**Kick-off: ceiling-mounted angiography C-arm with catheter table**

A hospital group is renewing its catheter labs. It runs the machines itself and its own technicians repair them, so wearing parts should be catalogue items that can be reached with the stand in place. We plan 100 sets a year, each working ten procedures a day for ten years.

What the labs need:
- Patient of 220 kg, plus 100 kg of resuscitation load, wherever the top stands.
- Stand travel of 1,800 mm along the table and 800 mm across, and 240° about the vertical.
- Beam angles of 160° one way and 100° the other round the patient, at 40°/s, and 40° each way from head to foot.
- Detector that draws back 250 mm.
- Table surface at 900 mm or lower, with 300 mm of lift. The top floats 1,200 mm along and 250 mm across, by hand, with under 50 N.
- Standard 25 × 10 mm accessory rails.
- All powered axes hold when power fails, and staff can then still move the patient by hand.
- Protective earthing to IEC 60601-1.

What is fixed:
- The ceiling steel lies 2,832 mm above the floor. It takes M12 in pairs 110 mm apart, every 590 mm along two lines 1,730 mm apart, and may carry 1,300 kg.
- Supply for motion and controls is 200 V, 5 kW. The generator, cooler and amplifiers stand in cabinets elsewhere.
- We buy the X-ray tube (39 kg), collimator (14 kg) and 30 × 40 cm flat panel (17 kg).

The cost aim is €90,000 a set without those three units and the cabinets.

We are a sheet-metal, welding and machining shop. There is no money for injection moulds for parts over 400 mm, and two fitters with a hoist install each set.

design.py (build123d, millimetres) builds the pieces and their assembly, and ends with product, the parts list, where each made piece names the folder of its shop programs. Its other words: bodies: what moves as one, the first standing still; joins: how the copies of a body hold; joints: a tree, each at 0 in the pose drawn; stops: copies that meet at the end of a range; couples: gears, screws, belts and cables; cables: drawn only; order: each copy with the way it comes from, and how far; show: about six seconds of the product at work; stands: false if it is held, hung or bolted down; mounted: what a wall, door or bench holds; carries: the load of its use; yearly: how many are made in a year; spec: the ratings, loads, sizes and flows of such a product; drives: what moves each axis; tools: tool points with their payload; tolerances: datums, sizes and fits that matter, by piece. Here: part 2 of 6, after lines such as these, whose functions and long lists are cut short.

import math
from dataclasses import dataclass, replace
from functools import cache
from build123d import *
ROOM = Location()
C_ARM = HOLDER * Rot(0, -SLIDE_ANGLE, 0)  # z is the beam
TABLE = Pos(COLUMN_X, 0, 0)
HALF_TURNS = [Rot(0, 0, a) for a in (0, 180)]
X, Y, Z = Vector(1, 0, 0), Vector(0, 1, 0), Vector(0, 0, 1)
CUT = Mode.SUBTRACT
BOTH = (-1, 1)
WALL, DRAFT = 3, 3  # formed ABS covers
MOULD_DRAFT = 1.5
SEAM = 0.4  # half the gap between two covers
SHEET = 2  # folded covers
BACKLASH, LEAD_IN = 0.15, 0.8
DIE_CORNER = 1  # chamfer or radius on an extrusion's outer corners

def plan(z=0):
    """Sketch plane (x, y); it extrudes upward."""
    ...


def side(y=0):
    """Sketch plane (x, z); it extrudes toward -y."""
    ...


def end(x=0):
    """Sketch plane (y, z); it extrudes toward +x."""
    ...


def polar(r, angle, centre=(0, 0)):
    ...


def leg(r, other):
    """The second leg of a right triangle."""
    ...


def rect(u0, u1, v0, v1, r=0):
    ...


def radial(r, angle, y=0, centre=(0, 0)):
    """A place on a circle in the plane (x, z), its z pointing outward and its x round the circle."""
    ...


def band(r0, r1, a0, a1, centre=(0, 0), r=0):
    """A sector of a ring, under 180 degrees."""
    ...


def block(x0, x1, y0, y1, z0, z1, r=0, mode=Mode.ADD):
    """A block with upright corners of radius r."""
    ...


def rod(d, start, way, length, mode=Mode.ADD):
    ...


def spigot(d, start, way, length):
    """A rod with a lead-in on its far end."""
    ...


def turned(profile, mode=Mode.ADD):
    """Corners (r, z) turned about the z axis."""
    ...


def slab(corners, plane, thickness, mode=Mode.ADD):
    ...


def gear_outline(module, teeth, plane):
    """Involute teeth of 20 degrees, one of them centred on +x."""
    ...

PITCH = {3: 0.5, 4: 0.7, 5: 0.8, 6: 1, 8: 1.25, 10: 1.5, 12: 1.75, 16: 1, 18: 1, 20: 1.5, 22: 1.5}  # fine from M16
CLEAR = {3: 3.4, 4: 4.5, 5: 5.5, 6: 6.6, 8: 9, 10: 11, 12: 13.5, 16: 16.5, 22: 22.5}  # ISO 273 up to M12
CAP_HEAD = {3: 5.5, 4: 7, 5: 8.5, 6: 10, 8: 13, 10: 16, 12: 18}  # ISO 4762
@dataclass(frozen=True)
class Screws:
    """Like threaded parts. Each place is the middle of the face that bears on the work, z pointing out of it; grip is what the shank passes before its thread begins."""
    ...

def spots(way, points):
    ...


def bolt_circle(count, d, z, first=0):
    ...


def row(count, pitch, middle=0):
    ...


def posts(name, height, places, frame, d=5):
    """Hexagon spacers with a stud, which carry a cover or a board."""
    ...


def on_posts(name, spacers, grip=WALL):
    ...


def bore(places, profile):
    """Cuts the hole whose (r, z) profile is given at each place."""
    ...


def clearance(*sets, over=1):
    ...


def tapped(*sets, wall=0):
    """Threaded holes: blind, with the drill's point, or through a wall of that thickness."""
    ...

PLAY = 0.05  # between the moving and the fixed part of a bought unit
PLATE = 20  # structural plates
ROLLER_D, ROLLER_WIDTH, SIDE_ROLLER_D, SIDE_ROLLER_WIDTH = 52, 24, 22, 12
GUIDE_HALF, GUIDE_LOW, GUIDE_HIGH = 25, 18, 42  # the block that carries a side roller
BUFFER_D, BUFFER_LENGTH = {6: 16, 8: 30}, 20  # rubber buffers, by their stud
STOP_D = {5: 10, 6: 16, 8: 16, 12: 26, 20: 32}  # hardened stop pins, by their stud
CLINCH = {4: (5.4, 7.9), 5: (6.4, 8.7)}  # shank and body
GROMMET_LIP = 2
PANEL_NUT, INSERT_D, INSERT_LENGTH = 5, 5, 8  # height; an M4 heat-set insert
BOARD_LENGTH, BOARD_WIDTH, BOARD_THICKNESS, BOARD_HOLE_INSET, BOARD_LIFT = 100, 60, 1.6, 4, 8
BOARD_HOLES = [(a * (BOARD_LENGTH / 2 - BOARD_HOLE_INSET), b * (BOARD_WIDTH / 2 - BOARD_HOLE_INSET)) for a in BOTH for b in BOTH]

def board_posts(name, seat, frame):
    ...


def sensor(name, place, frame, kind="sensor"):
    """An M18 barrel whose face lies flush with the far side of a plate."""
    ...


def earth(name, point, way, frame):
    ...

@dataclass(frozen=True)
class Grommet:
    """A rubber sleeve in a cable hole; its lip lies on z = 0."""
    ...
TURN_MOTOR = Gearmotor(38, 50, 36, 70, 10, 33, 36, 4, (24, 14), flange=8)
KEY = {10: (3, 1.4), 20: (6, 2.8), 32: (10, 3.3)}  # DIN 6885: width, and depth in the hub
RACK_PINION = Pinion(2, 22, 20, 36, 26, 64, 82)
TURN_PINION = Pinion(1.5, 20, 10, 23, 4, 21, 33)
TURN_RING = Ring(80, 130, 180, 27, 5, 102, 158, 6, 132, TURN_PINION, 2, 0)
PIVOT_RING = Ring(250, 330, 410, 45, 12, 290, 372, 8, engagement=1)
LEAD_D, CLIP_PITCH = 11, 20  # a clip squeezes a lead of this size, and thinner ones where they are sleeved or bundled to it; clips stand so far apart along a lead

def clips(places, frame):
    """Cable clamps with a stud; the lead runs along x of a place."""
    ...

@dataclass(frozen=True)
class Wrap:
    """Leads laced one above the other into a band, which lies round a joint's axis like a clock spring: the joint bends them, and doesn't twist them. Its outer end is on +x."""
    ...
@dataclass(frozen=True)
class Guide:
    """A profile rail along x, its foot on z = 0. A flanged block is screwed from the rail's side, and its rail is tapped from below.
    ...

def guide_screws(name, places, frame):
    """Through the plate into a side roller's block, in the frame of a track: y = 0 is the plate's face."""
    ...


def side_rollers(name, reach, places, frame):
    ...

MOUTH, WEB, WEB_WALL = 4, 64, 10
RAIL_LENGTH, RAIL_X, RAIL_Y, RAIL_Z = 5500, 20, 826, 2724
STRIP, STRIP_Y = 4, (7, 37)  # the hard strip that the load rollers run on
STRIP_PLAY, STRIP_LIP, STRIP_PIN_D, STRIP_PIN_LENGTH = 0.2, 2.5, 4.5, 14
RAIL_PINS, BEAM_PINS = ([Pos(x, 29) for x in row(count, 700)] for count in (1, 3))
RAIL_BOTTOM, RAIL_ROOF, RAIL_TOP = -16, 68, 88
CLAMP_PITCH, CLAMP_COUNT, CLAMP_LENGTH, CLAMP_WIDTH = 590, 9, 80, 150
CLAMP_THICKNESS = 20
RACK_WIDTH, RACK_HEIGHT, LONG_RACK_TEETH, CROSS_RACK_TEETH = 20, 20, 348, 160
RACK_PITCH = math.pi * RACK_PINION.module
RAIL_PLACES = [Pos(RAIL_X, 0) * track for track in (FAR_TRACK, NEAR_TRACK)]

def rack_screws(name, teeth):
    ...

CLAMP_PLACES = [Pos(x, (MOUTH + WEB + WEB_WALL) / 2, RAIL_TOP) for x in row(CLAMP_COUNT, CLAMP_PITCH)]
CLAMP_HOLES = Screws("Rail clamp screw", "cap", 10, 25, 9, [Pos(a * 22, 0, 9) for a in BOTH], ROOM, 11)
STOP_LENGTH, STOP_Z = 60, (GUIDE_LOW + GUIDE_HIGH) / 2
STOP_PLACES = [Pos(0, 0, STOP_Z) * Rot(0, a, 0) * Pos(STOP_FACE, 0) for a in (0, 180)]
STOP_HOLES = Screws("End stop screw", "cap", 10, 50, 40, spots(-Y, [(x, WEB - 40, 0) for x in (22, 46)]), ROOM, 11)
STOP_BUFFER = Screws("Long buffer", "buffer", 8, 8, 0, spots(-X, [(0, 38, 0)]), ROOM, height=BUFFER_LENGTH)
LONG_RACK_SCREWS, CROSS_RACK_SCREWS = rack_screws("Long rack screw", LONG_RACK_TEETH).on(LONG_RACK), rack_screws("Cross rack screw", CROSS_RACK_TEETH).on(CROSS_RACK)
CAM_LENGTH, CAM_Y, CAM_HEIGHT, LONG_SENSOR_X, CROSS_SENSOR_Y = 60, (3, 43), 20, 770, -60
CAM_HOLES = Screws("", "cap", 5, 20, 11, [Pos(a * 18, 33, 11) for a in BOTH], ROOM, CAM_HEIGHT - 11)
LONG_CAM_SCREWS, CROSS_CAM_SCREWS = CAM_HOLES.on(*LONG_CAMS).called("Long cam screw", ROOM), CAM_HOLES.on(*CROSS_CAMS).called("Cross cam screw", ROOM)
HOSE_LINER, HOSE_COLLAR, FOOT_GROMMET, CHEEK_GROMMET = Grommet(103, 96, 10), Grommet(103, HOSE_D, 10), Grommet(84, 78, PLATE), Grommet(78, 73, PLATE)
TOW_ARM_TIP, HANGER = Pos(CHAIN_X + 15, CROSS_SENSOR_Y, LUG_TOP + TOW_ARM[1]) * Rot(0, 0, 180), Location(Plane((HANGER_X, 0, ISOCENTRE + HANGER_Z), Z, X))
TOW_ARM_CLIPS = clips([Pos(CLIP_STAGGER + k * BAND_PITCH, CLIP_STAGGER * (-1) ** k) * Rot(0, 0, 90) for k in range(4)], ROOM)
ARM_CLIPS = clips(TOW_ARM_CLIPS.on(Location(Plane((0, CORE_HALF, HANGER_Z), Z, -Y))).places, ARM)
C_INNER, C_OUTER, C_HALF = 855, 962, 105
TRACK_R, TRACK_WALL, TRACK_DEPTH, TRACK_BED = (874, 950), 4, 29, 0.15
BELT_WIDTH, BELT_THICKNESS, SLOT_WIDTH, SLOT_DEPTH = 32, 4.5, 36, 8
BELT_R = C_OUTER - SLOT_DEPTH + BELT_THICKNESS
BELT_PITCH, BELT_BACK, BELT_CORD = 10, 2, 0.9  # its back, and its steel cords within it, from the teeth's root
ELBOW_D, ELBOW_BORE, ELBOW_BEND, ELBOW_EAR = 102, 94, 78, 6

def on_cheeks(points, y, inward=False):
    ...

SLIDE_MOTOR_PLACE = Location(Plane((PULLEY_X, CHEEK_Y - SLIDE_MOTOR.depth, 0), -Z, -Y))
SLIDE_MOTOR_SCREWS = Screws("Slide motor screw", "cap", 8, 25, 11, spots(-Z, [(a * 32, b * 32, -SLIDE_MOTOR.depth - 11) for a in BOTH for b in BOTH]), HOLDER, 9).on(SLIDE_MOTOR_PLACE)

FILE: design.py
# ---------------------------------------------------------------- the C, tube and collimator (frame C_ARM)
C_START, C_END = 109.5, 288  # degrees from +x toward +z
C_HOLLOW = (871, 944, 66)  # inner and outer radius, half width
BELT_CLAMP_LENGTH, BELT_CLAMP_THICKNESS, BELT_CLAMP_ANGLES, BELT_GRIP = 76, 3, (113, 284), 3.5  # the grip's height under its teeth
C_TRACKS = {1: Location(), -1: Rot(0, -C_START - C_END, 0) * Rot(180, 0, 0)}  # far and near
C_CABLE_HOLES, C_GROMMET = (117.5, 253), Grommet(25, 22, C_HOLLOW[0] - C_INNER)
C_MOUTHS = [radial(C_INNER, angle) * Rot(180, 0, 0) for angle in C_CABLE_HOLES]
TUBE_HALF, TUBE_TIP, TUBE_END, TUBE_CREST = 142, -508, 338, -600
CAP_D, CAP_BOTTOM, CAP_TOP = 384, -556, -392
FOCUS, TUBE_D, TUBE_X, SEAT_TOP, SEAT_HALF = -720, 170, (-130, 270), -825, 170
PORT_TOP, COLLIMATOR_HALF = -634, 105
TUBE_PORT, BEAM_BORE, EXIT_HALF = 52, 76, 74  # they pass the beam for the whole 300 x 400 field at 900 from the focus
TURN_RANGE, TURN_STOP_R = (-135, 135), 31  # the detector's stop pin
INLET_X, INLET_Z, INLET_EARS_Y, LUG_THICKNESS = -270, -712, 145, 10
INLET_WAY = [(INLET_X, 112, INLET_Z), (INLET_X, 232, INLET_Z), (-372, 232, -668)]
INLET_EARS = [polar(a * 68, 42, (INLET_X, INLET_Z)) for a in BOTH]
INLET_POSTS = posts("Inlet post", INLET_EARS_Y - C_HALF, spots(Y, [(x, C_HALF, z) for x, z in INLET_EARS]), C_ARM)
INLET_SCREWS = replace(on_posts("Inlet screw", INLET_POSTS, ELBOW_EAR), length=12)
LUG_GROMMET = replace(CHEEK_GROMMET, length=LUG_THICKNESS)
SENSOR_PAD = (80, 26, 3)
CAP_PADS = [Pos(0, a * 122, CAP_TOP - WALL) * Rot(180, 0, 0) for a in BOTH]
TUBE_PADS = [Location(Plane((40, a * (TUBE_HALF - WALL), FOCUS), X, Y * -a)) for a in BOTH]
COLLIMATOR_SEAT = Pos(0, 0, PORT_TOP + PLATE) * Rot(180, 0, 0)
COLLIMATOR_FOOT = PORT_TOP + PLATE + TURN_RING.height
COLLIMATOR_DRIVE, COLLIMATOR_PINION = COLLIMATOR_SEAT * TURN_RING.motor_place(-90, 180), COLLIMATOR_SEAT * TURN_RING.pinion_place(-90)

BELT_CLAMP_PLACES = [radial(BELT_R + BELT_GRIP, a) for a in BELT_CLAMP_ANGLES]
BELT_CLAMP_HOLES = Screws("Belt clamp screw", "button", 6, 20, BELT_CLAMP_THICKNESS + BELT_THICKNESS + BELT_GRIP, [Pos(x, 0, BELT_CLAMP_THICKNESS) for x in row(4, 2 * BELT_PITCH)], C_ARM)
BELT_CLAMP_SCREWS = BELT_CLAMP_HOLES.on(*BELT_CLAMP_PLACES)
END_CAP_PLACE = radial(C_INNER, C_END) * Rot(0, -90, 0)  # z runs on along the C, x outward
END_CAP_LENGTH, END_CAP_SLOPE = 69, 10
READY_LAMP = Pos(0, 0, END_CAP_LENGTH) * Rot(0, END_CAP_SLOPE, 0) * Pos(36, 0)
END_CAP_POCKET, END_CAP_DEPTH = rect(20, 92, -72, 72, 10), 42
END_CAP_HOLES = Screws("End cap screw", "cap", 6, 50, 37, [Pos(10, a * 86, 37) for a in BOTH], C_ARM, 32)
END_CAP_SCREWS = END_CAP_HOLES.on(END_CAP_PLACE)
TRACK_FLOOR = C_HALF - TRACK_DEPTH + TRACK_WALL
INNER_LANE, OUTER_LANE = (on_cheeks([polar(r, a) for a in row(12, 15, (C_START + C_END) / 2)], TRACK_FLOOR) for r in (TRACK_R[0] + 12, TRACK_R[1] - 9.5))
TRACK_SCREWS = Screws("Track screw", "button", 4, 12, TRACK_WALL, INNER_LANE + OUTER_LANE, C_ARM)
TRACK_HOLE = 4.8  # ISO 273 coarse, as the pattern is 1.9 m across
# In each track a pin meets the outermost load roller, within a degree past each end of the slide
HEAD_STOPS, FOOT_END_STOPS = (
    Screws(name, "stop", 8, 14, TRACK_WALL, on_cheeks([polar(TRACK_R[0] + 16, angle)], TRACK_FLOOR), C_ARM, height=22) for name, angle in (("C head stop", 110.6), ("C foot stop", 241))
)
TUBE_EARTH = earth("C", (-152, 72, SEAT_TOP), Z, C_ARM)
SEAT_SCREWS = Screws("Seat screw", "cap", 8, 20, 6, [Pos(x, y, -leg(C_INNER, x) + 6) for x in (-135, -45, 45, 135) for y in row(2, 90)], C_ARM, 30)
TUBE_SCREWS = Screws("Tube screw", "cap", 8, 30, 18, [Pos(a * 70, b * 95, SEAT_TOP + 18) for a in BOTH for b in BOTH], C_ARM)
PORT_SCREWS = Screws("Port plate screw", "cap", 6, 20, 10, [Pos(x, b * 30, PORT_TOP + 10) for x in (-116, 116) for b in BOTH], C_ARM, 10)
COLLIMATOR_INNER_SCREWS = TURN_RING.inner_screws("Collimator plate screw", COLLIMATOR_SEAT, C_ARM, 6)
COLLIMATOR_OUTER_SCREWS = TURN_RING.outer_screws("Collimator screw", COLLIMATOR_SEAT, C_ARM)
COLLIMATOR_MOTOR_SCREWS = TURN_MOTOR.screws("Collimator motor screw", COLLIMATOR_DRIVE, C_ARM)
COLLIMATOR_SET_SCREW = TURN_PINION.set_screw("Collimator set screw", COLLIMATOR_PINION, C_ARM)
# The collimator's dog meets a pin outside its ring, 3 degrees past each end of its turn
COLLIMATOR_FOOT_D, DOG_FLAT = 176, 86
COLLIMATOR_DOG = Screws("Collimator dog", "stop", 5, 10, 0, spots(X, [(DOG_FLAT, 0, COLLIMATOR_FOOT + 6)]), C_ARM, height=26)
COLLIMATOR_STOPS = Screws("Collimator stop", "stop", 6, 14, 0, [Pos(*polar(110, a * (TURN_RANGE[1] + 10)), PORT_TOP + PLATE) for a in BOTH], C_ARM, height=38)
CAP_SCREWS = Screws("Cap screw", "button", 4, 10, WALL, [Pos(a * 88, b * 88, CAP_TOP) for a in BOTH for b in BOTH], C_ARM)
TUBE_POSTS = posts("Tube cover post", 50, on_cheeks([(-70, FOCUS), (150, FOCUS)], TUBE_HALF - WALL - 50), C_ARM)
TUBE_COVER_SCREWS = on_posts("Tube cover screw", TUBE_POSTS)

# ---------------------------------------------------------------- detector, its lift and their bracket (frame C_ARM)
GUSSET_FRONT, GUSSET_BOTTOM, GUSSET_WALL, GUSSET_FLOOR = -262, 632, 10, 8
FACE_Z, CASE_SEAM, CASE_TOP = 362, 448, 506
CASE_LENGTH, CASE_WIDTH, FACE_LENGTH, FACE_WIDTH = 510, 404, 440, 340
HOUSING_BACK, HOUSING_BOTTOM, HOUSING_TOP, HOUSING_HALF = -255, 512, 1114, 132
LID_DRAFT, KEYPAD_SIZE, LAMP_SIZE, LEAD_HOLE = 4, (84, 24, 1.5), (36, 60, 3), 7
KEYPADS = [turn * Pos(0, -CASE_WIDTH / 2, CASE_SEAM + SEAM) * Rot(90 - LID_DRAFT, 0, 0) * Pos(0, 19) for turn in HALF_TURNS]
BEZEL_PADS = [
    Rot(0, 0, angle) * Pos(0, -size / 2, CASE_SEAM - SEAM) * Rot(90 + DRAFT, 0, 0) * Pos(0, -35, -WALL) * Rot(180, 0, 0)
    for angle, size in ((0, CASE_WIDTH), (180, CASE_WIDTH), (-90, CASE_LENGTH), (90, CASE_LENGTH))
]
POD_X, POD_Z, POD_DEPTH = (-505, -282), (GUSSET_BOTTOM, 760), 92
LIFT_RANGE, LIFT_LEAD, LIFT_BLOCKS_Z, LIFT_RAIL_Y = (-210, 90), 5, (682, 820), 56  # right up, 28 are left between lid and bracket for a finger
# A panel closes the housing's back. Two tabs of the bracket and a flat cable duct pass through slots too narrow for a finger; the tabs hold the carrier of the blocks inside.
CARRIER_X, CARRIER_Z, CARRIER_HALF = (-254, -239), (641, 861), C_HALF - GUSSET_WALL
BACK_SLOT, DUCT_SIZE, DUCT_WALL = 11.5, (10, 34), 1
SLIDE_Z, SLIDE_HALF = (530, 1087), 94
LIFT_GUIDE = Guide(20, 18, 30, 78, 63, (20, 26.5), 5, 550, 120)
SLIDE_X = CARRIER_X[1] + LIFT_GUIDE.height
LIFT_SCREW_X, LIFT_NUT_Z, LIFT_HOUSING_Z, LIFT_GEARHEAD, LIFT_MOTOR = -163, (682, 712), (938, 974), 28, 96
NUT_FOOT, NUT_FILLET, LIFT_NUT_SEAT, LIFT_CABLE_Z = 12, 2, 28.2, 663
POD_GROMMET, PANEL_GROMMET = replace(C_GROMMET, length=GUSSET_WALL), Grommet(32, 28, 12)
PANEL_TOP, PANEL_PLATE_THICKNESS = 443, 12
# The panel's face is a sprung touch plate. 30 N press it in and break two contacts, and the lift stops from 80 mm/s within its stroke.
TOUCH_STROKE, TOUCH_RIM, TOUCH_COLLAR = 6, 15, 2
WEIGHT_X, WEIGHT_Y, WEIGHT_HEIGHT = (-470, -295), (28, 88), 66


def lift_place(y, z):
    return Location(Plane((SLIDE_X, y, z), Z, -X))


LIFT_SCREW_PLACE = Pos(LIFT_SCREW_X, 0, LIFT_HOUSING_Z[0]) * Rot(180, 0, 0)
LIFT_RAILS = [lift_place(a * LIFT_RAIL_Y, sum(SLIDE_Z) / 2) for a in BOTH]
LIFT_BLOCKS = [lift_place(a * LIFT_RAIL_Y, z) for a in BOTH for z in LIFT_BLOCKS_Z]
LIFT_RAIL_SCREWS = LIFT_GUIDE.rail_screws("Lift rail screw", C_ARM, 11, PLATE - 11).on(*LIFT_RAILS)
LIFT_BLOCK_SCREWS = LIFT_GUIDE.block_screws("Lift block screw", C_ARM).on(*LIFT_BLOCKS)
LIFT_STOPS_Z = [z + a * (LIFT_GUIDE.block_length + STOP_D[6]) / 2 - limit for z, a, limit in zip(LIFT_BLOCKS_Z, BOTH, LIFT_RANGE[::-1])]
LIFT_STOPS = Screws("Lift stop", "stop", 6, 10, 0, [lift_place(LIFT_RAIL_Y + 19, z) for z in LIFT_STOPS_Z], C_ARM, height=18)
NUT_BRACKET_SCREWS = Screws("Nut bracket screw", "cap", 8, 25, NUT_FOOT, spots(X, [(CARRIER_X[1] + NUT_FOOT, a * 9.5, LIFT_NUT_Z[1] + 16) for a in BOTH]), C_ARM)
CARRIER_SCREWS = Screws("Lift carrier screw", "button", 6, 25, GUSSET_WALL, on_cheeks([(sum(CARRIER_X) / 2, z) for z in row(4, 46, sum(CARRIER_Z) / 2)], C_HALF), C_ARM)
LIFT_BACK_POSTS = posts("Lift back post", SLIDE_X - HOUSING_BACK, spots(-X, [(SLIDE_X, a * 88, z) for a in BOTH for z in (SLIDE_Z[0] + 8, SLIDE_Z[1] - 8)]), C_ARM)
LIFT_BACK_SCREWS = on_posts("Lift back screw", LIFT_BACK_POSTS, SHEET)
LIFT_NUT_SCREWS = Screws("Lift nut screw", "cap", 4, 20, 10, [Pos(LIFT_SCREW_X + a * 19.5, 0, LIFT_NUT_Z[1] + 10) for a in BOTH], C_ARM)
LIFT_DRIVE_SCREWS = Screws("Lift drive screw", "cap", 5, 20, 10, spots(X, [(SLIDE_X + PLATE + 10, a * 30, z) for a in BOTH for z in (LIFT_HOUSING_Z[0] + 8, LIFT_HOUSING_Z[1] - 8)]), C_ARM)
TURN_PLATE_SCREWS = Screws("Turn plate screw", "cap", 8, 30, 11, spots(-X, [(SLIDE_X + 9, y, SLIDE_Z[0] + PLATE / 2) for y in (-32, -11, 11, 32)]), C_ARM, 9)
DETECTOR_SEAT = Pos(0, 0, SLIDE_Z[0])
DETECTOR_DRIVE, DETECTOR_PINION = DETECTOR_SEAT * TURN_RING.motor_place(180, 90), DETECTOR_SEAT * TURN_RING.pinion_place(180)
DETECTOR_INNER_SCREWS = TURN_RING.inner_screws("Detector plate screw", DETECTOR_SEAT, C_ARM, 6)
DETECTOR_OUTER_SCREWS = TURN_RING.outer_screws("Detector ring screw", DETECTOR_SEAT, C_ARM)
DETECTOR_MOTOR_SCREWS = TURN_MOTOR.screws("Detector motor screw", DETECTOR_DRIVE, C_ARM)
DETECTOR_SET_SCREW = TURN_PINION.set_screw("Detector set screw", DETECTOR_PINION, C_ARM)
DETECTOR_STOP = Screws("Detector stop pin", "stop", 6, 12, 0, [DETECTOR_SEAT * Pos(TURN_STOP_R, 0, -TURN_RING.height)], C_ARM, height=TURN_RING.height + PLATE - 2)
PANEL_PLATE_TOP = CASE_TOP - WALL
PANEL_SCREWS = Screws("Flat panel screw", "cap", 6, 16, 5, [Pos(a * 160, b * 120, PANEL_PLATE_TOP - 7) for a in BOTH for b in BOTH], C_ARM, 7)
LID_SCREWS = Screws("Lid screw", "button", 4, 10, WALL, [Pos(a * 130, b * 125, CASE_TOP) for a in BOTH for b in BOTH], C_ARM)
BEZEL_SCREWS = Screws("Bezel screw", "button", 4, 10, WALL, spots(-Z, [(a * (FACE_LENGTH / 2 + 10), b * 120, FACE_Z) for a in BOTH for b in BOTH]), C_ARM)
LIFT_POSTS = posts("Lift cover post", HOUSING_HALF - WALL - SLIDE_HALF, on_cheeks([(SLIDE_X + PLATE / 2, z) for z in (620, 1000)], SLIDE_HALF), C_ARM)
LIFT_COVER_SCREWS = on_posts("Lift cover screw", LIFT_POSTS)
FLOOR_SCREWS = Screws("Gusset floor screw", "cap", 4, 12, 3.5, spots(-Z, [(x, a * (C_HALF - GUSSET_WALL / 2), GUSSET_BOTTOM - 3.5) for x in (-520, -310) for a in BOTH]), C_ARM, 4.5)
WEIGHT_PLACES = [Pos(sum(WEIGHT_X) / 2, a * sum(WEIGHT_Y) / 2, GUSSET_BOTTOM) for a in BOTH]
WEIGHT_HOLES = Screws("Weight screw", "cap", 8, 50, 42, [Pos(a * 55, 0, 42) for a in BOTH], C_ARM, WEIGHT_HEIGHT - 42)
WEIGHT_SCREWS = WEIGHT_HOLES.on(*WEIGHT_PLACES)
POD_BOARD = Location(Plane((-385, C_HALF, 676), -X, Y))
POD_BOARD_POSTS = board_posts("Pod board post", POD_BOARD, C_ARM)
POD_BOARD_SCREWS = on_posts("Pod board screw", POD_BOARD_POSTS, BOARD_THICKNESS)
POD_SCREWS = Screws("Pod screw", "button", 4, 10, WALL, spots(Y, [(x, C_HALF + WALL, z) for x, z in ((-310, POD_Z[1] + 10), (POD_X[0] - 10, 646))]), C_ARM)
POD_VENT, POD_VENTS = 5, spots(-Z, [(x, C_HALF + 47, POD_Z[0]) for x in row(7, 8, -401)])
POD_HOLE, POD_RIM = (-330, 728), Plane((0, C_HALF, 0), X, Y)

# ---------------------------------------------------------------- table (frame TABLE)
FLOOR_D, FLOOR_THICKNESS, ANCHOR_R, PIVOT_RANGE = 500, 15, 228, (-90, 180)
ANCHOR_ACCESS = 36  # with the lower sleeves off, a socket reaches each anchor's nut through the base plate
BASE_Z = FLOOR_THICKNESS + PIVOT_RING.height
BASE_TOP = BASE_Z + PLATE
BASE_X, BASE_HALF = (-282, 545), 266
COLUMN_FRONT, COLUMN_SIDE, COLUMN_WALL, COLUMN_TOP = -160, 200, 12, 657
TABLE_LIFT_RANGE, COLUMN_BLOCKS_Z = (-155, 205), (507, 607)
COLUMN_GUIDE = Guide(23, 22, 36, 96, 70, (22.5, 28.5), 6, 566, 60)
LONG_GUIDE = replace(COLUMN_GUIDE, block_length=84, length=1875)
CROSS_GUIDE = Guide(20, 18, 30, 78, 44, (18, 16), 5, 534, 60, False)
# With the top floated right out, patient and resuscitation tilt the head by 7.9 kN m. Four rails share it: 20 kN on each roller block,
# which is rated 57 kN static. Blocks and rails sit in grooves, whose shoulders take that load off the screws.
GROOVE, GROOVE_PLAY = 2.5, 0.1
GUIDE_X = COLUMN_FRONT + COLUMN_SIDE / 2
GUIDES_X = row(2, 78, GUIDE_X)
WING_Y, WING_THICKNESS, WING_LOW = COLUMN_SIDE / 2 + COLUMN_GUIDE.height - 2 * GROOVE, 15, 692
JACK_X, JACK_SIDE, JACK_HEIGHT, BRIDGE_Z = 115, 100, 90, (380, 420)
JACK_LEAD, JACK_NUT_SEAT = 6, 46.2
COLUMN_WINDOW = rect(-62, 62, BASE_TOP - 20, BASE_TOP + 100, 12)  # for the jack's motor
LOWER_SLEEVE, UPPER_SLEEVE, SLEEVE_R = (192, 184, 84, 500), (201.5, 193, 280, 691.5), 24  # half length, half width, bottom, top
HEAD_HALF, HEAD_Z, HEAD_X = 242, (WING_LOW - WALL, 783), (-402, 301)
BEDS_X, BED_HALF, BED_Z, BED_FLOOR, BED_END, BED_LENGTH = (-339, 376), 31, (755, 828), 801, 8, 546
# The hood sheds spilt liquid over the head covers; the saddle hides its cable slot at every float.
HOOD_X, HOOD_HALF, HOOD_TOP, HOOD_SKIRT = (BEDS_X[0] + BED_HALF + 2, BEDS_X[1] - BED_HALF - 2), HEAD_HALF + 2 * SHEET, BED_Z[1], 50
HOOD_SLOT, WING_CABLE_WAYS = rect(80, 110, -85, 85, 14), ((25, 215), (-265, -195))
FLOAT_CROSS, FLOAT_LONG, CROSS_BLOCKS_Y, LONG_BLOCKS_X, LONG_RAIL_Y = (-150, 150), (-500, 850), 79, (-55, 360), 200
LONG_LOCK_X = sum(LONG_BLOCKS_X) / 2
SADDLE_Z, SADDLE_THICKNESS, SADDLE_WIDTH = BED_FLOOR + CROSS_GUIDE.height, 15, 476
# Welded ribs carry the patient's overhang to the cross beds at 70 MPa. The plate is thicker by a skim on each side, which comes off the blocks' seats after welding.
RIB_THICKNESS, RIB_HEIGHT, RIB_Y, CROSS_RIBS_X, RIB_HOLE, SKIM = 25, 50, 142, (-297, LONG_BLOCKS_X[0], 334), 14, 0.5
SADDLE_X, RIB_FOOT = (BEDS_X[0] - BED_HALF, BEDS_X[1] + BED_HALF), SADDLE_Z + SADDLE_THICKNESS + SKIM
RIB_HOLE_Z = RIB_FOOT + 16
LONG_RIBS, CROSS_RIBS = [Pos(0, a * RIB_Y) for a in BOTH], [Pos(x, 0) for x in CROSS_RIBS_X]
SADDLE_FIXTURE = [Pos(x, a * LONG_RAIL_Y, RIB_FOOT) for x in (-200, 250) for a in BOTH]  # M8 screws hold the weldment here while it is skimmed
CROSS_SEATS = [rect(x - 26, x + 26, -126, 126, 5) for x in BEDS_X]
LONG_SEATS = [rect(x - 41, x + 41, a * LONG_RAIL_Y - 44, a * LONG_RAIL_Y + 44, 5) for a in BOTH for x in (*LONG_BLOCKS_X, LONG_LOCK_X)]
LEDGE_Z, FRAME_Y, FRAME_Z = SADDLE_Z + SADDLE_THICKNESS + LONG_GUIDE.height, (165, 228, 265), (852, 968)
TOP_X, TOP_HALF, TOP_Z, MATTRESS = (-2315, 635), 225, (900, 945), 12
SIDE_RAIL, SIDE_RAIL_Y, SIDE_RAIL_Z, SIDE_RAIL_LENGTH = (25, 10), 285, 898, 1850
DRIVE_BOX_X, DRIVE_BOX_Z, DRIVE_BOX_HALF = (303, 430), (504, 753), 275
TAIL_X, TAIL_STEP, TAIL_HALF, DRIVER_HOLE = 625, 510, 285, 13
TAIL_SKIRTS = (90, 50, 38)  # behind the step, at the front, and over the drive box
REAR_BOX_X, REAR_BOX_HALF, REAR_BOX_TOP, INLET_END = (248, 530), 208, 311, 640
CONSOLES_X, CONSOLE_BACK, CONSOLE_Z, CONSOLE_SLOPE = ((-915, -702), (-700, -365)), -301, (886, 950), 12
CONSOLE_FRONTS, LEAD_Y, LEAD_Z, LEAD_X = (-392, -425), -366, 910, -372
FLOOR_GROMMET = Grommet(84, 78, FLOOR_THICKNESS - 1)  # over the floor duct
SADDLE_GROMMET, LEAD_GROMMET, LINK_GROMMET = Grommet(11, 6, SADDLE_THICKNESS), Grommet(16.5, LEAD_D, 4), Grommet(12.5, 7, 4)

PIVOT_SEAT = Pos(0, 0, BASE_Z)
PIVOT_INNER_SCREWS, PIVOT_OUTER_SCREWS = PIVOT_RING.inner_screws("Pivot base screw", PIVOT_SEAT, TABLE, 12), PIVOT_RING.outer_screws("Pivot floor screw", PIVOT_SEAT, TABLE)
PIVOT_GAP = 2 * math.degrees(math.asin(STOP_D[12] / 2 / ANCHOR_R))
PIVOT_STOPS = Screws("Pivot stop", "stop", 12, 14, 0, [Pos(*polar(-ANCHOR_R, a + b * PIVOT_GAP), FLOOR_THICKNESS) for a, b in zip(PIVOT_RANGE, BOTH)], TABLE, height=40)
PIVOT_DOG = Screws("Pivot dog", "stop", 12, 18, 0, spots(-Z, [(-ANCHOR_R, 0, BASE_Z)]), TABLE, height=20)  # it passes over the anchors' nuts
# Its spring wedges a tapered bolt into one of the notches in the floor plate's rim, so that both flanks bear; it lies along +x of its place.
BOLT_TAPER, BOLT_PLAY, BOLT_RESERVE = 6, 0.02, 3  # degrees a side; in its guide; of stroke, past the notch's tolerance and wear
NOTCHES, BOLT_WIDTH, BOLT_Z, BOLT_BITE, BOLT_STROKE, LOCK_X = 12, 16, (6, 14), 10, 13, (253, 343)
PIVOT_LOCK = Rot(0, 0, 360 / NOTCHES)
PIVOT_LOCK_SCREWS = Screws("Pivot lock screw", "cap", 8, 25, 11, [PIVOT_LOCK * Pos(x, a * 21, BASE_Z + 11) for x in (266, 300) for a in BOTH], TABLE, PLATE - 11)
PIVOT_SENSOR = sensor("Pivot angle sensor", Pos(*polar(200, -32), BASE_TOP), TABLE, "angle sensor")  # it reads a scale on the outer ring
# The four floor leads cross the pivot as a spiral band in the ring's bore. Two clips on the floor plate grip its lower edge at the inner end, two under the base plate its
# upper edge at the outer end, and its leads are tied together on both sides of each clip. Behind the outer clips they rise through a slot into the column
PIVOT_BAND_Z = FLOOR_THICKNESS + LEAD_D
PIVOT_BAND, PIVOT_BAND_HEIGHT = Pos(0, 0, PIVOT_BAND_Z) * Rot(0, 0, 180), BASE_Z - LEAD_D - PIVOT_BAND_Z
PIVOT_LEADS = ((9, 0, 0, 27), (7, -2, PIVOT_BAND_HEIGHT / 2, 35), (4, 3.5, PIVOT_BAND_HEIGHT / 2, 35), (10, 0, PIVOT_BAND_HEIGHT, 44))
PIVOT_WRAP = Wrap(PIVOT_LEADS, 56, 114, 690, 0.75)
FLOOR_CLIPS = clips([PIVOT_BAND * Rot(0, 0, a) * Pos(PIVOT_WRAP.inner, 0, -LEAD_D) * Rot(0, 0, 90) for a in row(2, math.degrees(CLIP_PITCH / PIVOT_WRAP.inner), -PIVOT_WRAP.angle)], TABLE)
BASE_CLIPS = clips([PIVOT_BAND * Rot(0, 0, a) * Pos(PIVOT_WRAP.outer, 0, BASE_Z - PIVOT_BAND_Z) * Rot(180, 0, 90) for a in row(2, math.degrees(CLIP_PITCH / PIVOT_WRAP.outer))], TABLE)
RISER_SLOT = band(102, 123, 195, 224, r=8)
BASE_EARTH = earth("Base", (270, -60, BASE_TOP), Z, TABLE)
JACK_PLACE = Pos(JACK_X, 0, BASE_TOP + JACK_HEIGHT)
JACK_SCREWS = Screws("Jack screw", "cap", 10, 30, 15, [Pos(JACK_X + a * 35, b * 64, BASE_TOP + 15) for a in BOTH for b in BOTH], TABLE)
BASE_COVER_SCREWS = Screws("Base cover screw", "button", 5, 10, WALL, [Pos(x, a * y, BASE_TOP + WALL) for x, y in ((-222, 150), (480, 170)) for a in BOTH], TABLE)
TRANSFORMER_X, TRANSFORMER_HALF, TRANSFORMER_TOP = (285, 455), 120, 268
TRANSFORMER_SCREWS = Screws("Transformer screw", "cap", 8, 20, 6, [Pos(x, a * (TRANSFORMER_HALF + 12), BASE_TOP + 6) for x in (305, 435) for a in BOTH], TABLE)
REAR_BOX_POSTS = posts("Rear box post", REAR_BOX_TOP - WALL - TRANSFORMER_TOP, [Pos(340, a * 90, TRANSFORMER_TOP) for a in BOTH], TABLE)
REAR_BOX_SCREWS = on_posts("Rear box screw", REAR_BOX_POSTS)
SLEEVE_BARS = [Pos(0, a * (LOWER_SLEEVE[1] - SHEET - 10), BASE_TOP) for a in BOTH]
LOWER_SLEEVE_SCREWS = Screws("Lower sleeve screw", "button", 5, 10, SHEET, on_cheeks([(x, BASE_TOP + 14) for x in row(2, 240)], LOWER_SLEEVE[1]), TABLE)
UPPER_SLEEVE_POSTS = posts("Upper sleeve post", UPPER_SLEEVE[1] - SHEET - WING_Y - WING_THICKNESS, on_cheeks([(x, WING_LOW - 22) for x in row(2, 280)], WING_Y + WING_THICKNESS), TABLE)
UPPER_SLEEVE_SCREWS = on_posts("Upper sleeve screw", UPPER_SLEEVE_POSTS, SHEET)


def column_place(hand, z, x, y=WING_Y + GROOVE):
    return Location(Plane((x, hand * y, z), Z, Y * -hand))


COLUMN_STOPS_Z = [z + a * (COLUMN_GUIDE.block_length + STOP_D[8]) / 2 - limit for z, a, limit in zip(COLUMN_BLOCKS_Z, BOTH, TABLE_LIFT_RANGE[::-1])]
COLUMN_RAILS = [column_place(a, sum(COLUMN_STOPS_Z) / 2, x) for a in BOTH for x in GUIDES_X]
COLUMN_BLOCKS = [column_place(a, z, x) for a in BOTH for x in GUIDES_X for z in COLUMN_BLOCKS_Z]
COLUMN_RAIL_SCREWS = COLUMN_GUIDE.rail_screws("Column rail screw", TABLE, WING_THICKNESS - GROOVE).on(*COLUMN_RAILS)
COLUMN_BLOCK_SCREWS = COLUMN_GUIDE.block_screws("Column block screw", TABLE).on(*COLUMN_BLOCKS)
COLUMN_STOPS = Screws("Column stop", "stop", 8, 14, 0, [column_place(a, z, GUIDES_X[0] + 21, WING_Y) for a in BOTH for z in COLUMN_STOPS_Z], TABLE, height=18)
BLOCK_GROOVES = [rect(*row(2, COLUMN_GUIDE.block_width + GROOVE_PLAY, x), COLUMN_BLOCKS_Z[0] - 60, COLUMN_TOP + 20, 10) for x in GUIDES_X]
RAIL_GROOVES = [rect(*row(2, COLUMN_GUIDE.width + GROOVE_PLAY, x), COLUMN_STOPS_Z[0] - 30, COLUMN_STOPS_Z[1] + 30, 9) for x in GUIDES_X]
BRIDGE_SCREWS = Screws("Bridge screw", "cap", 10, 35, WING_THICKNESS, on_cheeks([(JACK_X + a * 24, sum(BRIDGE_Z) / 2) for a in BOTH], WING_Y + WING_THICKNESS), TABLE)
JACK_NUT_SCREWS = Screws("Jack nut screw", "cap", 6, 50, BRIDGE_Z[1] - BRIDGE_Z[0], [Pos(JACK_X, 0) * p for p in bolt_circle(4, 62, BRIDGE_Z[1], 45)], TABLE)
WING_MIDDLE = WING_Y + WING_THICKNESS / 2
BED_PLACES = [Pos(x, 0) for x in BEDS_X]
SADDLE_MOUTHS = [bed * Pos(0, 0, RIB_FOOT) for bed in BED_PLACES]
BED_HOLES = Screws("Bed screw", "cap", 8, 50, 36, [Pos(a * 16.5, b * WING_MIDDLE, BED_Z[0] + 36) for a in BOTH for b in BOTH], TABLE, BED_FLOOR - BED_Z[0] - 36)
BED_SCREWS = BED_HOLES.on(*BED_PLACES)
BED_END_PLACES = [bed * Rot(0, 0, a) * Pos(0, BED_LENGTH / 2) for bed in BED_PLACES for a in (0, 180)]
BED_END_HOLES = Screws("Bed end screw", "button", 6, 20, BED_END, spots(Y, [(a * 18, BED_END, BED_Z[0] + 16) for a in BOTH]), TABLE)
BED_BUFFER = Screws("Cross float buffer", "buffer", 6, BED_END, 0, spots(-Y, [(0, 0, BED_FLOOR + 16)]), TABLE, height=BED_LENGTH / 2 - FLOAT_CROSS[1] - CROSS_BLOCKS_Y - CROSS_GUIDE.block_length / 2)
BED_END_SCREWS, BED_BUFFERS = BED_END_HOLES.on(*BED_END_PLACES), BED_BUFFER.on(*BED_END_PLACES)
CLIP_HOLE = clips([Pos(12, 0, BED_Z[0]) * Rot(180, 0, 0)], TABLE)

CLIPS = {"table head": CLIP_HOLE.on(BED_PLACES[0]), "cross carriage": TOW_ARM_CLIPS.on(HANGER), "arm": ARM_CLIPS, "room": FLOOR_CLIPS, "table base": BASE_CLIPS}
LEAD_CLIPS, CLIP_LINKS = clips([s.frame * p for s in CLIPS.values() for p in s.places], ROOM), [link for link, s in CLIPS.items() for _ in s.places]
CROSS_RAILS = [Pos(x, 0, BED_FLOOR) * Rot(0, 0, 90) for x in BEDS_X]
CROSS_BLOCKS = [rail * Pos(a * CROSS_BLOCKS_Y, 0) for rail in CROSS_RAILS for a in BOTH]
CROSS_RAIL_SCREWS = CROSS_GUIDE.rail_screws("Cross rail screw", TABLE).on(*CROSS_RAILS)
CROSS_BLOCK_SCREWS = CROSS_GUIDE.block_screws("Cross block screw", TABLE, 9, SADDLE_THICKNESS - 9).on(*CROSS_BLOCKS, *CROSS_RAILS)


def long_place(x, hand):
    return Pos(x, hand * LONG_RAIL_Y, LEDGE_Z) * Rot(180, 0, 0)


FRAME_MIDDLE = LONG_LOCK_X - sum(FLOAT_LONG) / 2
LONG_RAILS = [long_place(FRAME_MIDDLE, a) for a in BOTH]
LONG_BLOCKS = [long_place(x, a) for a in BOTH for x in LONG_BLOCKS_X]
LONG_READER, LONG_LOCK = (long_place(LONG_LOCK_X, a) for a in BOTH)
LONG_RAIL_SCREWS = LONG_GUIDE.rail_screws("Long rail screw", TABLE, 11, TOP_Z[0] - LEDGE_Z - 11).on(*LONG_RAILS)
LONG_BLOCK_SCREWS = LONG_GUIDE.block_screws("Long block screw", TABLE).on(*LONG_BLOCKS, LONG_READER, LONG_LOCK)
FRAME_X = tuple(row(2, LONG_GUIDE.length + 10, FRAME_MIDDLE))
FRAME_PLACES = [Pos(FRAME_MIDDLE, 0) * Rot(0, 0, a) for a in (0, 180)]
FRAME_CAPS = [Pos(x, a * sum(FRAME_Y[1:]) / 2) * turn for x, turn in zip(FRAME_X[::-1], HALF_TURNS) for a in BOTH]
# On each side of the saddle a lug carries two buffers back to back. The frame's stop pins pass outside the blocks to meet them
BUFFER_LUG, FLOAT_BUFFER_D, FLOAT_BUFFER_LENGTH, FLOAT_BUFFER_Z, FLOAT_STOP_Y = (20, 16, 32), 20, 25, LEDGE_Z - 14, LONG_RAIL_Y + 32
BUFFER_LUGS_X = [(x + LONG_LOCK_X) / 2 for x in LONG_BLOCKS_X]
BUFFER_LUGS = [Pos(x, a * (SADDLE_WIDTH - BUFFER_LUG[1]) / 2) for a, x in zip(BOTH, BUFFER_LUGS_X)]
FLOAT_BUFFER = Screws("Long float buffer", "float buffer", 6, 8, 0, [p for a in BOTH for p in spots(X * a, [(a * BUFFER_LUG[0] / 2, 0, FLOAT_BUFFER_Z)])], TABLE, height=FLOAT_BUFFER_LENGTH)
FLOAT_BUFFERS = FLOAT_BUFFER.on(*BUFFER_LUGS)
FLOAT_STOPS_X = [a * ((BUFFER_LUG[0] + STOP_D[6]) / 2 + FLOAT_BUFFER_LENGTH) - limit for a, limit in zip(BOTH, FLOAT_LONG[::-1])]  # from their lug
FLOAT_STOPS = Screws("Float stop", "stop", 6, 10, 0, spots(-Z, [(lug + x, a * FLOAT_STOP_Y, LEDGE_Z) for a, lug in zip(BOTH, BUFFER_LUGS_X) for x in FLOAT_STOPS_X]), TABLE, height=18)
LEDGE_STATIONS = row(6, 320, FRAME_MIDDLE)  # the last takes the foot board
TOP_SCREWS = Screws("Tabletop screw", "cap", 8, 35, 20, [Pos(x, a * 178, TOP_Z[0] + 20) for a in BOTH for x in LEDGE_STATIONS[:-1]], TABLE, 25)
FOOT_BOARD_SCREWS = replace(TOP_SCREWS, name="Foot board screw", grip=11, length=25, sunk=9, places=[Pos(LEDGE_STATIONS[-1], a * 178, TOP_Z[0] + 11) for a in BOTH])
SIDE_RAIL_SCREWS = Screws("Side rail screw", "cap", 6, 35, 24, on_cheeks([(x, SIDE_RAIL_Z + 12.5) for x in row(8, 260, FRAME_MIDDLE)], SIDE_RAIL_Y + 4), TABLE, 6)
RAIL_SPACERS = [p * Pos(0, 0, -SIDE_RAIL_SCREWS.grip) for p in SIDE_RAIL_SCREWS.places]
HEAD_COVER_SCREWS = Screws("Head cover screw", "button", 5, 10, WALL, spots(-Z, [(x, a * WING_MIDDLE, HEAD_Z[0]) for a in BOTH for x in (-232, 255)]), TABLE)
HOOD_POSTS = posts("Hood post", HOOD_HALF - SHEET - WING_Y - WING_THICKNESS, on_cheeks([(x, HOOD_TOP - 24) for x in row(2, 610, sum(HOOD_X) / 2)], WING_Y + WING_THICKNESS), TABLE)
HOOD_SCREWS = on_posts("Hood screw", HOOD_POSTS, SHEET)
DRIVE_BOX_SCREWS = Screws("Drive box screw", "button", 5, 12, SHEET, spots(X, [(DRIVE_BOX_X[1], a * WING_MIDDLE, z) for a in BOTH for z in (704, 738)]), TABLE)
DRIVE_LID_SCREWS = Screws("Drive lid screw", "button", 4, 8, SHEET, on_cheeks([(DRIVE_BOX_X[0] + 16, z) for z in (540, 660)], DRIVE_BOX_HALF), TABLE)
BATTERY_SIZE, BATTERY_Z = (70, 200, 100), 580
BATTERY_SCREWS = Screws("Battery screw", "button", 5, 10, SHEET, spots(X, [(DRIVE_BOX_X[1], a * 80, BATTERY_Z + b * 35) for a in BOTH for b in BOTH]), TABLE)
RELEASE_BUTTON = Screws("Release button", "release", 16, 30, SHEET, spots(X, [(DRIVE_BOX_X[1], -225, 617)]), TABLE)
MAT_SIZE, MAT_LEAD = (120, 540, 8), Pos(335, 180, DRIVE_BOX_Z[0])  # it stops the lift from lowering the drive box onto a hand or foot
TAIL_HOLES = Screws("Tail cover screw", "button", 5, 12, SHEET, spots(X, [(BED_HALF + SHEET, y, BED_FLOOR - 12) for y in row(2, 440)]), TABLE)
TAIL_SCREWS = TAIL_HOLES.on(BED_PLACES[1])
TABLE_BOARD = Location(Plane((80, WING_Y + WING_THICKNESS, 735), -X, Y))
TABLE_BOARD_POSTS = board_posts("Table board post", TABLE_BOARD, TABLE)
TABLE_BOARD_SCREWS = on_posts("Table board screw", TABLE_BOARD_POSTS, BOARD_THICKNESS)
HEAD_EARTH = earth("Table head", (175, WING_Y + WING_THICKNESS, 735), Y, TABLE)

CONSOLE_WALL, CONSOLE_FLOOR, BOSS_INSET = 4, 4, 14
CONSOLE_SEAM_X, SEAM_WIDTH, SEAM_DEPTH = -535, 2, 0.8  # a shadow groove parts the joysticks from the pan grip
# Inside the walls, where the leads pass: the lever box's right one, and the console's left and right ones.
LEAD_MOUTHS = [Pos(x + a * (CONSOLE_WALL + 1), LEAD_Y, LEAD_Z) * Rot(0, a * 90, 0) for x, a in ((CONSOLES_X[0][1], -1), (CONSOLES_X[1][0], 1), (CONSOLES_X[1][1], -1))]
CONSOLE_TOP = Pos(0, CONSOLE_BACK, CONSOLE_Z[1]) * Rot(CONSOLE_SLOPE, 0, 0)  # its sloping face
JOYSTICKS = Screws("Joystick", "joystick", 22, 28, CONSOLE_WALL, [CONSOLE_TOP * Pos(x, -44) for x in row(3, 56, -616)], TABLE)
PAN_GRIP = Screws("Pan grip", "grip", 22, 28, CONSOLE_WALL, [CONSOLE_TOP * Pos(-412, -38)], TABLE)
CONSOLE_STOP = Screws("Console stop button", "stop button", 16, 28, CONSOLE_WALL, [CONSOLE_TOP * Pos(-505, -40)], TABLE)
CONSOLE_KEYS = Screws("Console key", "key", 16, 16, CONSOLE_WALL, [CONSOLE_TOP * Pos(x, -96) for x in (*row(3, 56, -616), *row(5, 30, -452))], TABLE)
LEVER_KEYS = replace(CONSOLE_KEYS, name="Lever box key", places=[CONSOLE_TOP * Pos(x, -60) for x in (-884, -826, -780, -730)])
LEVER = Screws("Control lever", "lever", 22, 20, CONSOLE_WALL, [Pos(-858, CONSOLE_FRONTS[0], CONSOLE_Z[0]) * Rot(90 - MOULD_DRAFT, 0, 0) * Pos(0, 20)], TABLE)
CLAMP_KNOBS = Screws("Console clamp knob", "knob", 8, SIDE_RAIL_Z - 878, CONSOLE_Z[0] - CONSOLE_FLOOR - 878, spots(-Z, [(x, -SIDE_RAIL_Y - 5, 878) for x in (-845, -536)]), TABLE)
CONSOLE_FLOOR_SCREWS = [
    Screws(name, "button", 4, 10, CONSOLE_FLOOR, spots(-Z, [(x, y, CONSOLE_Z[0] - CONSOLE_FLOOR) for x in (x0 + BOSS_INSET, x1 - BOSS_INSET) for y in (front + BOSS_INSET, CONSOLE_BACK - BOSS_INSET)]), TABLE)
    for name, (x0, x1), front in zip(("Lever box screw", "Console screw"), CONSOLES_X, CONSOLE_FRONTS)
]
CONSOLE_BOARD = Pos(-500, -342, CONSOLE_Z[0]) * Rot(0, 0, 180)
CONSOLE_BOARD_POSTS = board_posts("Console board post", CONSOLE_BOARD, TABLE)
CONSOLE_BOARD_SCREWS = on_posts("Console board screw", CONSOLE_BOARD_POSTS, BOARD_THICKNESS)

# ---------------------------------------------------------------- bought parts that the joints share


def hexagon(across, z, depth, mode=Mode.ADD):
    slab([polar(across / math.sqrt(3), 60 * k) for k in range(6)], plan(z), depth, mode)


@cache
def make_threaded(kind, d, length, height):
    """Screws, posts, stud rollers, buffers and panel parts: the stud points down from z = 0."""
    r = d / 2
    with BuildPart() as part:
        turned([(0, 0), (0, -length), (r - 0.4, -length), (r, 0.4 - length), (r, 0)])
        if kind == "cap":
            head = CAP_HEAD[d] / 2
            turned([(0, 0), (head, 0), (head, 0.9 * d), (head - 0.1 * d, d), (0, d)])
            hexagon(0.8 * d, 0.45 * d, d, CUT)
        elif kind == "button":
            turned([(0, 0), (0.95 * d, 0), (0.95 * d, 0.08 * d), (0.86 * d, 0.22 * d), (0.38 * d, 0.55 * d), (0, 0.55 * d)])
            hexagon(0.6 * d, 0.2 * d, d, CUT)
        elif kind == "set":
            hexagon(r, -r, d, CUT)
        elif kind == "post":
            hexagon(1.6 * d, 0, height)
            rod(d, (0, 0, height), -Z, min(height - 1, 2 * d), CUT)
        elif kind in ("roller", "side roller"):
            rim, width = (ROLLER_D / 2, ROLLER_WIDTH) if kind == "roller" else (SIDE_ROLLER_D / 2, SIDE_ROLLER_WIDTH)
            turned([(0, 0), (r + 4, 0), (r + 4, 1), (rim - 1, 1), (rim, 2), (rim, width), (rim - 1, width + 1), (0, width + 1)])
            hexagon(r, width - 4, 6, CUT)
            hexagon(0.4 * d, -length, 5, CUT)  # its outer ring and eccentric are drawn as one with the stud
        elif kind == "buffer":
            rod(BUFFER_D[d], (0, 0, 0), Z, height)
        elif kind == "float buffer":
            rod(FLOAT_BUFFER_D, (0, 0, 0), Z, height)
        elif kind == "stop":
            spigot(STOP_D[d], (0, 0, 0), Z, height)
            hexagon(min(0.8 * d, 12), height - 6, 6, CUT)
        elif kind == "earth":
            hexagon(10, 0, 4)
            rod(12, (0, 0, 4), Z, 2)  # ring lug and toothed washer
            hexagon(10, 6, 5)
            rod(d, (0, 0, 0), Z, height)
        elif kind == "clip":
            rod(10, (0, 0, 0), Z, 5)
            rod(height + 5, (-6, 0, height), X, 12)
            rod(height, (-6, 0, height), X, 12, CUT)
        elif kind == "shoulder":
            turned([(0, 0), (8 - PLAY / 2, 0), (8 - PLAY / 2, height), (12, height), (12, height + 11), (0, height + 11)])
            hexagon(8, height + 5, 7, CUT)
        elif kind in ("sensor", "tooth sensor", "angle sensor"):
            hexagon(24, 0, 4)
            rod(d - 1, (0, 0, 4), Z, 14)
        elif kind in ("key", "release"):
            turned([(0, 0), (10, 0), (10, 2), (7.5, 2.5), (7.5, 5, 1.5), (0, 5)])
        elif kind == "stop button":
            turned([(0, 0), (11, 0), (11, 5), (8, 5), (8, 10), (15, 10), (15, 18, 5), (0, 20)])
        elif kind == "joystick":
            turned([(0, 0), (16, 0), (16, 4), (6, 18), (5, 26), (12, 30, 3), (13, 50, 8), (0, 54)])
        elif kind == "grip":
            turned([(0, 0), (14, 0), (14, 12), (21, 16, 3), (21, 40, 8), (0, 42)])
        elif kind == "lever":
            rod(30, (0, 0, 0), Z, 16)
            slab([(-12, 18, 6), (-12, -42, 10), (-22, -52, 4), (-22, -72, 6), (22, -72, 6), (22, -52, 4), (12, -42, 10), (12, 18, 6)], plan(16), 28)
        elif kind == "knob":
            turned([(0, 0), (8, 0), (8, 11), (22, 13, 3), (22, 28, 4), (0, 28)])
    return part.part


@cache
def make_panel_nut(d):
    with BuildPart() as nut:
        hexagon(d + 6, 0, PANEL_NUT)
        rod(d, (0, 0, 0), Z, PANEL_NUT, CUT)
    return nut.part


@cache
def make_clinch_nut(d):
    shank, body = CLINCH[d]
    with BuildPart() as nut:
        turned([(d / 2, -0.9), (shank / 2, -0.9), (shank / 2, 0), (body / 2, 0), (body / 2, 2), (d / 2, 2)])
    return nut.part


@cache
def make_grommet(g):
    r, seat = g.bore / 2, g.hole / 2 + 0.2
    with BuildPart() as grommet:
        turned([(r, -g.length), (seat - 0.6, -g.length), (seat, 0.6 - g.length), (seat, 0), (g.hole / 2 + 4, 0), (g.hole / 2 + 4, GROMMET_LIP), (r, GROMMET_LIP, 1)])
    return grommet.part


@cache
def make_insert():
    with BuildPart() as insert:
        turned(rect(2, INSERT_D / 2, -INSERT_LENGTH, 0))
    return insert.part


def servo(size, length, place):
    """A servo motor along z of place: stator, brake, encoder cap and the plug housing."""
    half = size / 2
    with BuildPart() as motor:
        block(-half, half, -half, half, 0, 0.6 * length, size / 8)
        block(1 - half, half - 1, 1 - half, half - 1, 0.6 * length, 0.82 * length, size / 5)
        turned([(0, 0.82 * length), (half - 3, 0.82 * length), (half - 3, length, 4), (0, length)])
        block(-10, 10, 0, 0.7 * size, length - 42, length - 18)
    add(motor.part.moved(place))


@cache
def make_gearmotor(m):
    half = m.box / 2
    with BuildPart() as case:
        if m.angled:
            block(-half, half, -half, half, -m.depth, 0, 8)
            servo(m.motor, m.motor_length, Pos(half, 0, -m.depth / 2) * Rot(0, 90, 180))
        else:
            rod(m.box, (0, 0, 0), -Z, m.depth)
            servo(m.motor, m.motor_length, Pos(0, 0, -m.depth) * Rot(0, 180, 0))
        if m.flange:
            a, b = (max(h + 1.3 * m.bolt, half) for h in m.holes)
            block(-a, a, -b, b, -m.flange, 0, m.bolt)
            spigot(m.pilot - PLAY, (0, 0, 0), Z, 3)
            clearance(m.screws("", ROOM, None), over=0)
        else:
            tapped(SLIDE_MOTOR_SCREWS.seen_from(SLIDE_MOTOR_PLACE))
        turned(journal(m.shaft, PLAY, 4), CUT)
    return case.part


def journal(d, play, top):
    r, collar = d / 2 + play, 0.8 * d + play
    return [(0, top), (r, top), (r, play - 8), (collar, play - 8), (collar, -30 - play), (0, -30 - play)]


@cache
def make_output_shaft(m, key_from):
    width, depth = KEY[m.shaft]
    with BuildPart() as shaft:
        turned(journal(m.shaft - 0.02, 0, m.shaft_length))
        chamfer(shaft.edges().sort_by(Axis.Z)[-1], LEAD_IN)
        block(0, m.shaft / 2 + depth - 0.3, PLAY - width / 2, width / 2 - PLAY, key_from + 1, m.shaft_length - 1)
    return shaft.part


def keyed_bore(p):
    width, depth = KEY[p.bore]
    rod(p.bore, (0, 0, p.start), Z, p.tip - p.start, CUT)
    block(0, p.bore / 2 + depth, -width / 2, width / 2, p.start, p.tip, mode=CUT)
    screw = p.set_screw("", ROOM, None)
    rod(screw.d, (0, 0, screw.places[0].position.Z), X, p.hub, CUT)


@cache
def make_pinion(p):
    with BuildPart() as pinion:
        extrude(gear_outline(p.module, p.teeth, plan(p.shoulder)), p.tip - p.shoulder, dir=Z)
        rod(p.hub, (0, 0, p.start), Z, p.shoulder - p.start)
        keyed_bore(p)
    return pinion.part


def raceway(ring, grow):
    """The line along which the two rings part."""
    r, middle, roller = ring.split / 2 + grow, -ring.height / 2, ring.height / 6
    return [(r, middle + roller), (r + roller, middle), (r, middle - roller)]


@cache
def make_inner_ring(ring):
    with BuildPart() as inner:
        low = 1 - ring.height
        turned([(ring.bore / 2, ring.seat), (ring.split / 2, ring.seat), *raceway(ring, 0), (ring.split / 2, low), (ring.bore / 2, low)])
        tapped(replace(ring.inner_screws(), length=PLATE + ring.height - 8 * PITCH[ring.bolt]))
    return inner.part


@cache
def make_outer_ring(ring):
    with BuildPart() as outer:
        rod(ring.outside, (0, 0, -1), -Z, ring.height + ring.seat - 1)
        if ring.teeth:
            extrude(gear_outline(ring.pinion.module, ring.teeth, plan(-1)), ring.pinion.tip - ring.pinion.shoulder, dir=-Z)
        r = ring.split / 2 + PLAY
        turned([(0, 0), (r, 0), *raceway(ring, PLAY), (r, -ring.height - ring.seat), (0, -ring.height - ring.seat)], CUT)
        clearance(ring.outer_screws())
    return outer.part


def rail_section(g, grow):
    half, top = g.width / 2 + grow, g.rail_height
    right = [(half, 0), (half, top - 12), (half - 3, top - 9), (half - 3, top - 7), (half, top - 4), (half, top + grow)]
    return right + [(-y, z) for y, z in reversed(right)]


@cache
def make_guide_rail(g):
    with BuildPart() as rail:
        slab(rail_section(g, 0), end(-g.length / 2), g.length)
        tapped(g.rail_screws()) if g.flanged else clearance(g.rail_screws())
    return rail.part


@cache
def make_guide_block(g, lock=False):
    """A ball carriage, or the clamp whose two pads grip the rail's flanks."""
    half, waist = g.block_length / 2, g.width / 2 + 10.5
    with BuildPart() as carriage:
        block(-half, half, -waist, waist, 5, g.height - 1)
        block(10 - half, half - 10, -g.block_width / 2, g.block_width / 2, g.height - 10 if g.flanged else 5, g.height)
        slab(rect(-g.width / 2, g.width / 2, 0, g.rail_height + 1) if lock else rail_section(g, PLAY), end(-half), g.block_length, CUT)
        clearance(g.block_screws(), over=0) if g.flanged else tapped(g.block_screws())
    return carriage.part


def make_guide_bracket(reach):
    with BuildPart() as bracket:
        block(-GUIDE_HALF, GUIDE_HALF, 0, reach - 2, GUIDE_LOW, GUIDE_HIGH)
        tapped(guide_screws("", [ROOM], None))
        tapped(side_rollers("", reach, [ROOM], None), wall=GUIDE_HIGH - GUIDE_LOW)
    return bracket.part


@cache
def make_board():
    with BuildPart() as board:
        block(-BOARD_LENGTH / 2, BOARD_LENGTH / 2, -BOARD_WIDTH / 2, BOARD_WIDTH / 2, 0, BOARD_THICKNESS)
        with Locations(*BOARD_HOLES):
            Hole(1.6)
    return board.part


# ---------------------------------------------------------------- rails and carriages


def pin_holes(places):
    bore(places, [(STRIP_PIN_D / 2, 0), (STRIP_PIN_D / 2, RAIL_BOTTOM - 1)])


def make_ceiling_rail(with_rack=False):
    back, near, far, hook = WEB + WEB_WALL, STRIP_Y[0] - STRIP_PLAY, STRIP_Y[1] + STRIP_PLAY, STRIP_PLAY + STRIP_LIP
    section = [
        (MOUTH, RAIL_BOTTOM, 2), (back, RAIL_BOTTOM, 4), (back, RAIL_TOP, 2), (MOUTH, RAIL_TOP, 2), (MOUTH, RAIL_ROOF, DIE_CORNER), (WEB, RAIL_ROOF), (WEB, -STRIP),
        (far + 4, -STRIP), (far + 4, hook, DIE_CORNER), (far - 4, hook, DIE_CORNER), (far - 4, STRIP_PLAY), (far, STRIP_PLAY), (far, -STRIP),
        (near, -STRIP), (near, STRIP_LIP - STRIP), (MOUTH, STRIP_LIP - STRIP, DIE_CORNER),
    ]  # fmt: skip
    with BuildPart() as rail:
        slab(section, end(-RAIL_LENGTH / 2), RAIL_LENGTH)
        pin_holes(RAIL_PINS)
        tapped(CLAMP_HOLES.on(*CLAMP_PLACES), wall=RAIL_TOP - RAIL_ROOF)
        tapped(STOP_HOLES.on(*STOP_PLACES), wall=WEB_WALL)
        if with_rack:
            tapped(LONG_RACK_SCREWS.seen_from(RAIL_PLACES[1]), wall=WEB_WALL)
            tapped(LONG_CAM_SCREWS.seen_from(RAIL_PLACES[1]), wall=-STRIP - RAIL_BOTTOM)
    return rail.part


def make_strip(length, pins):
    with BuildPart() as strip:
        block(-length / 2, length / 2, *STRIP_Y, -STRIP, 0)
        pin_holes(pins)
    return strip.part


def make_strip_pin():
    """A slotted spring pin, drawn as it sits, 0.05 tight."""
    r = STRIP_PIN_D / 2 + 0.025
    with BuildPart() as pin:
        turned([(1.3, -STRIP_PIN_LENGTH), (r, -STRIP_PIN_LENGTH), (r, -0.8), (r - 0.4, 0), (1.3, 0)])
    return pin.part


def make_limit_cam():
    with BuildPart() as cam:
        block(-CAM_LENGTH / 2, CAM_LENGTH / 2, *CAM_Y, 0, CAM_HEIGHT)
        clearance(CAM_HOLES)
    return cam.part


def make_rail_clamp():
    with BuildPart() as clamp:
        block(-CLAMP_LENGTH / 2, CLAMP_LENGTH / 2, -CLAMP_WIDTH / 2, CLAMP_WIDTH / 2, 0, CLAMP_THICKNESS)
        clearance(CLAMP_HOLES)
        with Locations(*[(0, a * (CLAMP_WIDTH / 2 - 20)) for a in BOTH]):
            Hole(CLEAR[12] / 2)  # M12 to the ceiling's steel
    return clamp.part


def make_end_stop():
    with BuildPart() as stop:
        block(0, STOP_LENGTH, WEB - 51, WEB, -15, 15)
        clearance(STOP_HOLES)
        tapped(STOP_BUFFER)
    return stop.part


def make_rack(teeth):
    """Module 2, teeth down from its back at z = 0; a gap lies at x = 0."""
    m, slope = RACK_PINION.module, math.tan(math.radians(20))
    tip, root = RACK_PITCH / 4 + m * slope, RACK_PITCH / 4 - 1.25 * m * slope
    half = (teeth + 1) * RACK_PITCH / 2
    gaps = [(x + dx, z - RACK_HEIGHT) for x in row(teeth + 1, RACK_PITCH) for dx, z in ((-tip, 0), (-root, 2.25 * m), (root, 2.25 * m), (tip, 0))]
    with BuildPart() as rack:
        with BuildSketch(side(WEB)):
            add(Face(Wire.make_polygon([(-half, 0), (-half, -RACK_HEIGHT), *gaps, (half, -RACK_HEIGHT), (half, 0)])))
        extrude(amount=RACK_WIDTH, dir=-Y)
        clearance(rack_screws("", teeth))
    return rack.part


def motor_seat(motor, place, screws):
    rod(motor.pilot, place.position, Plane(place).z_dir, PLATE, CUT)
    tapped(screws, wall=PLATE)
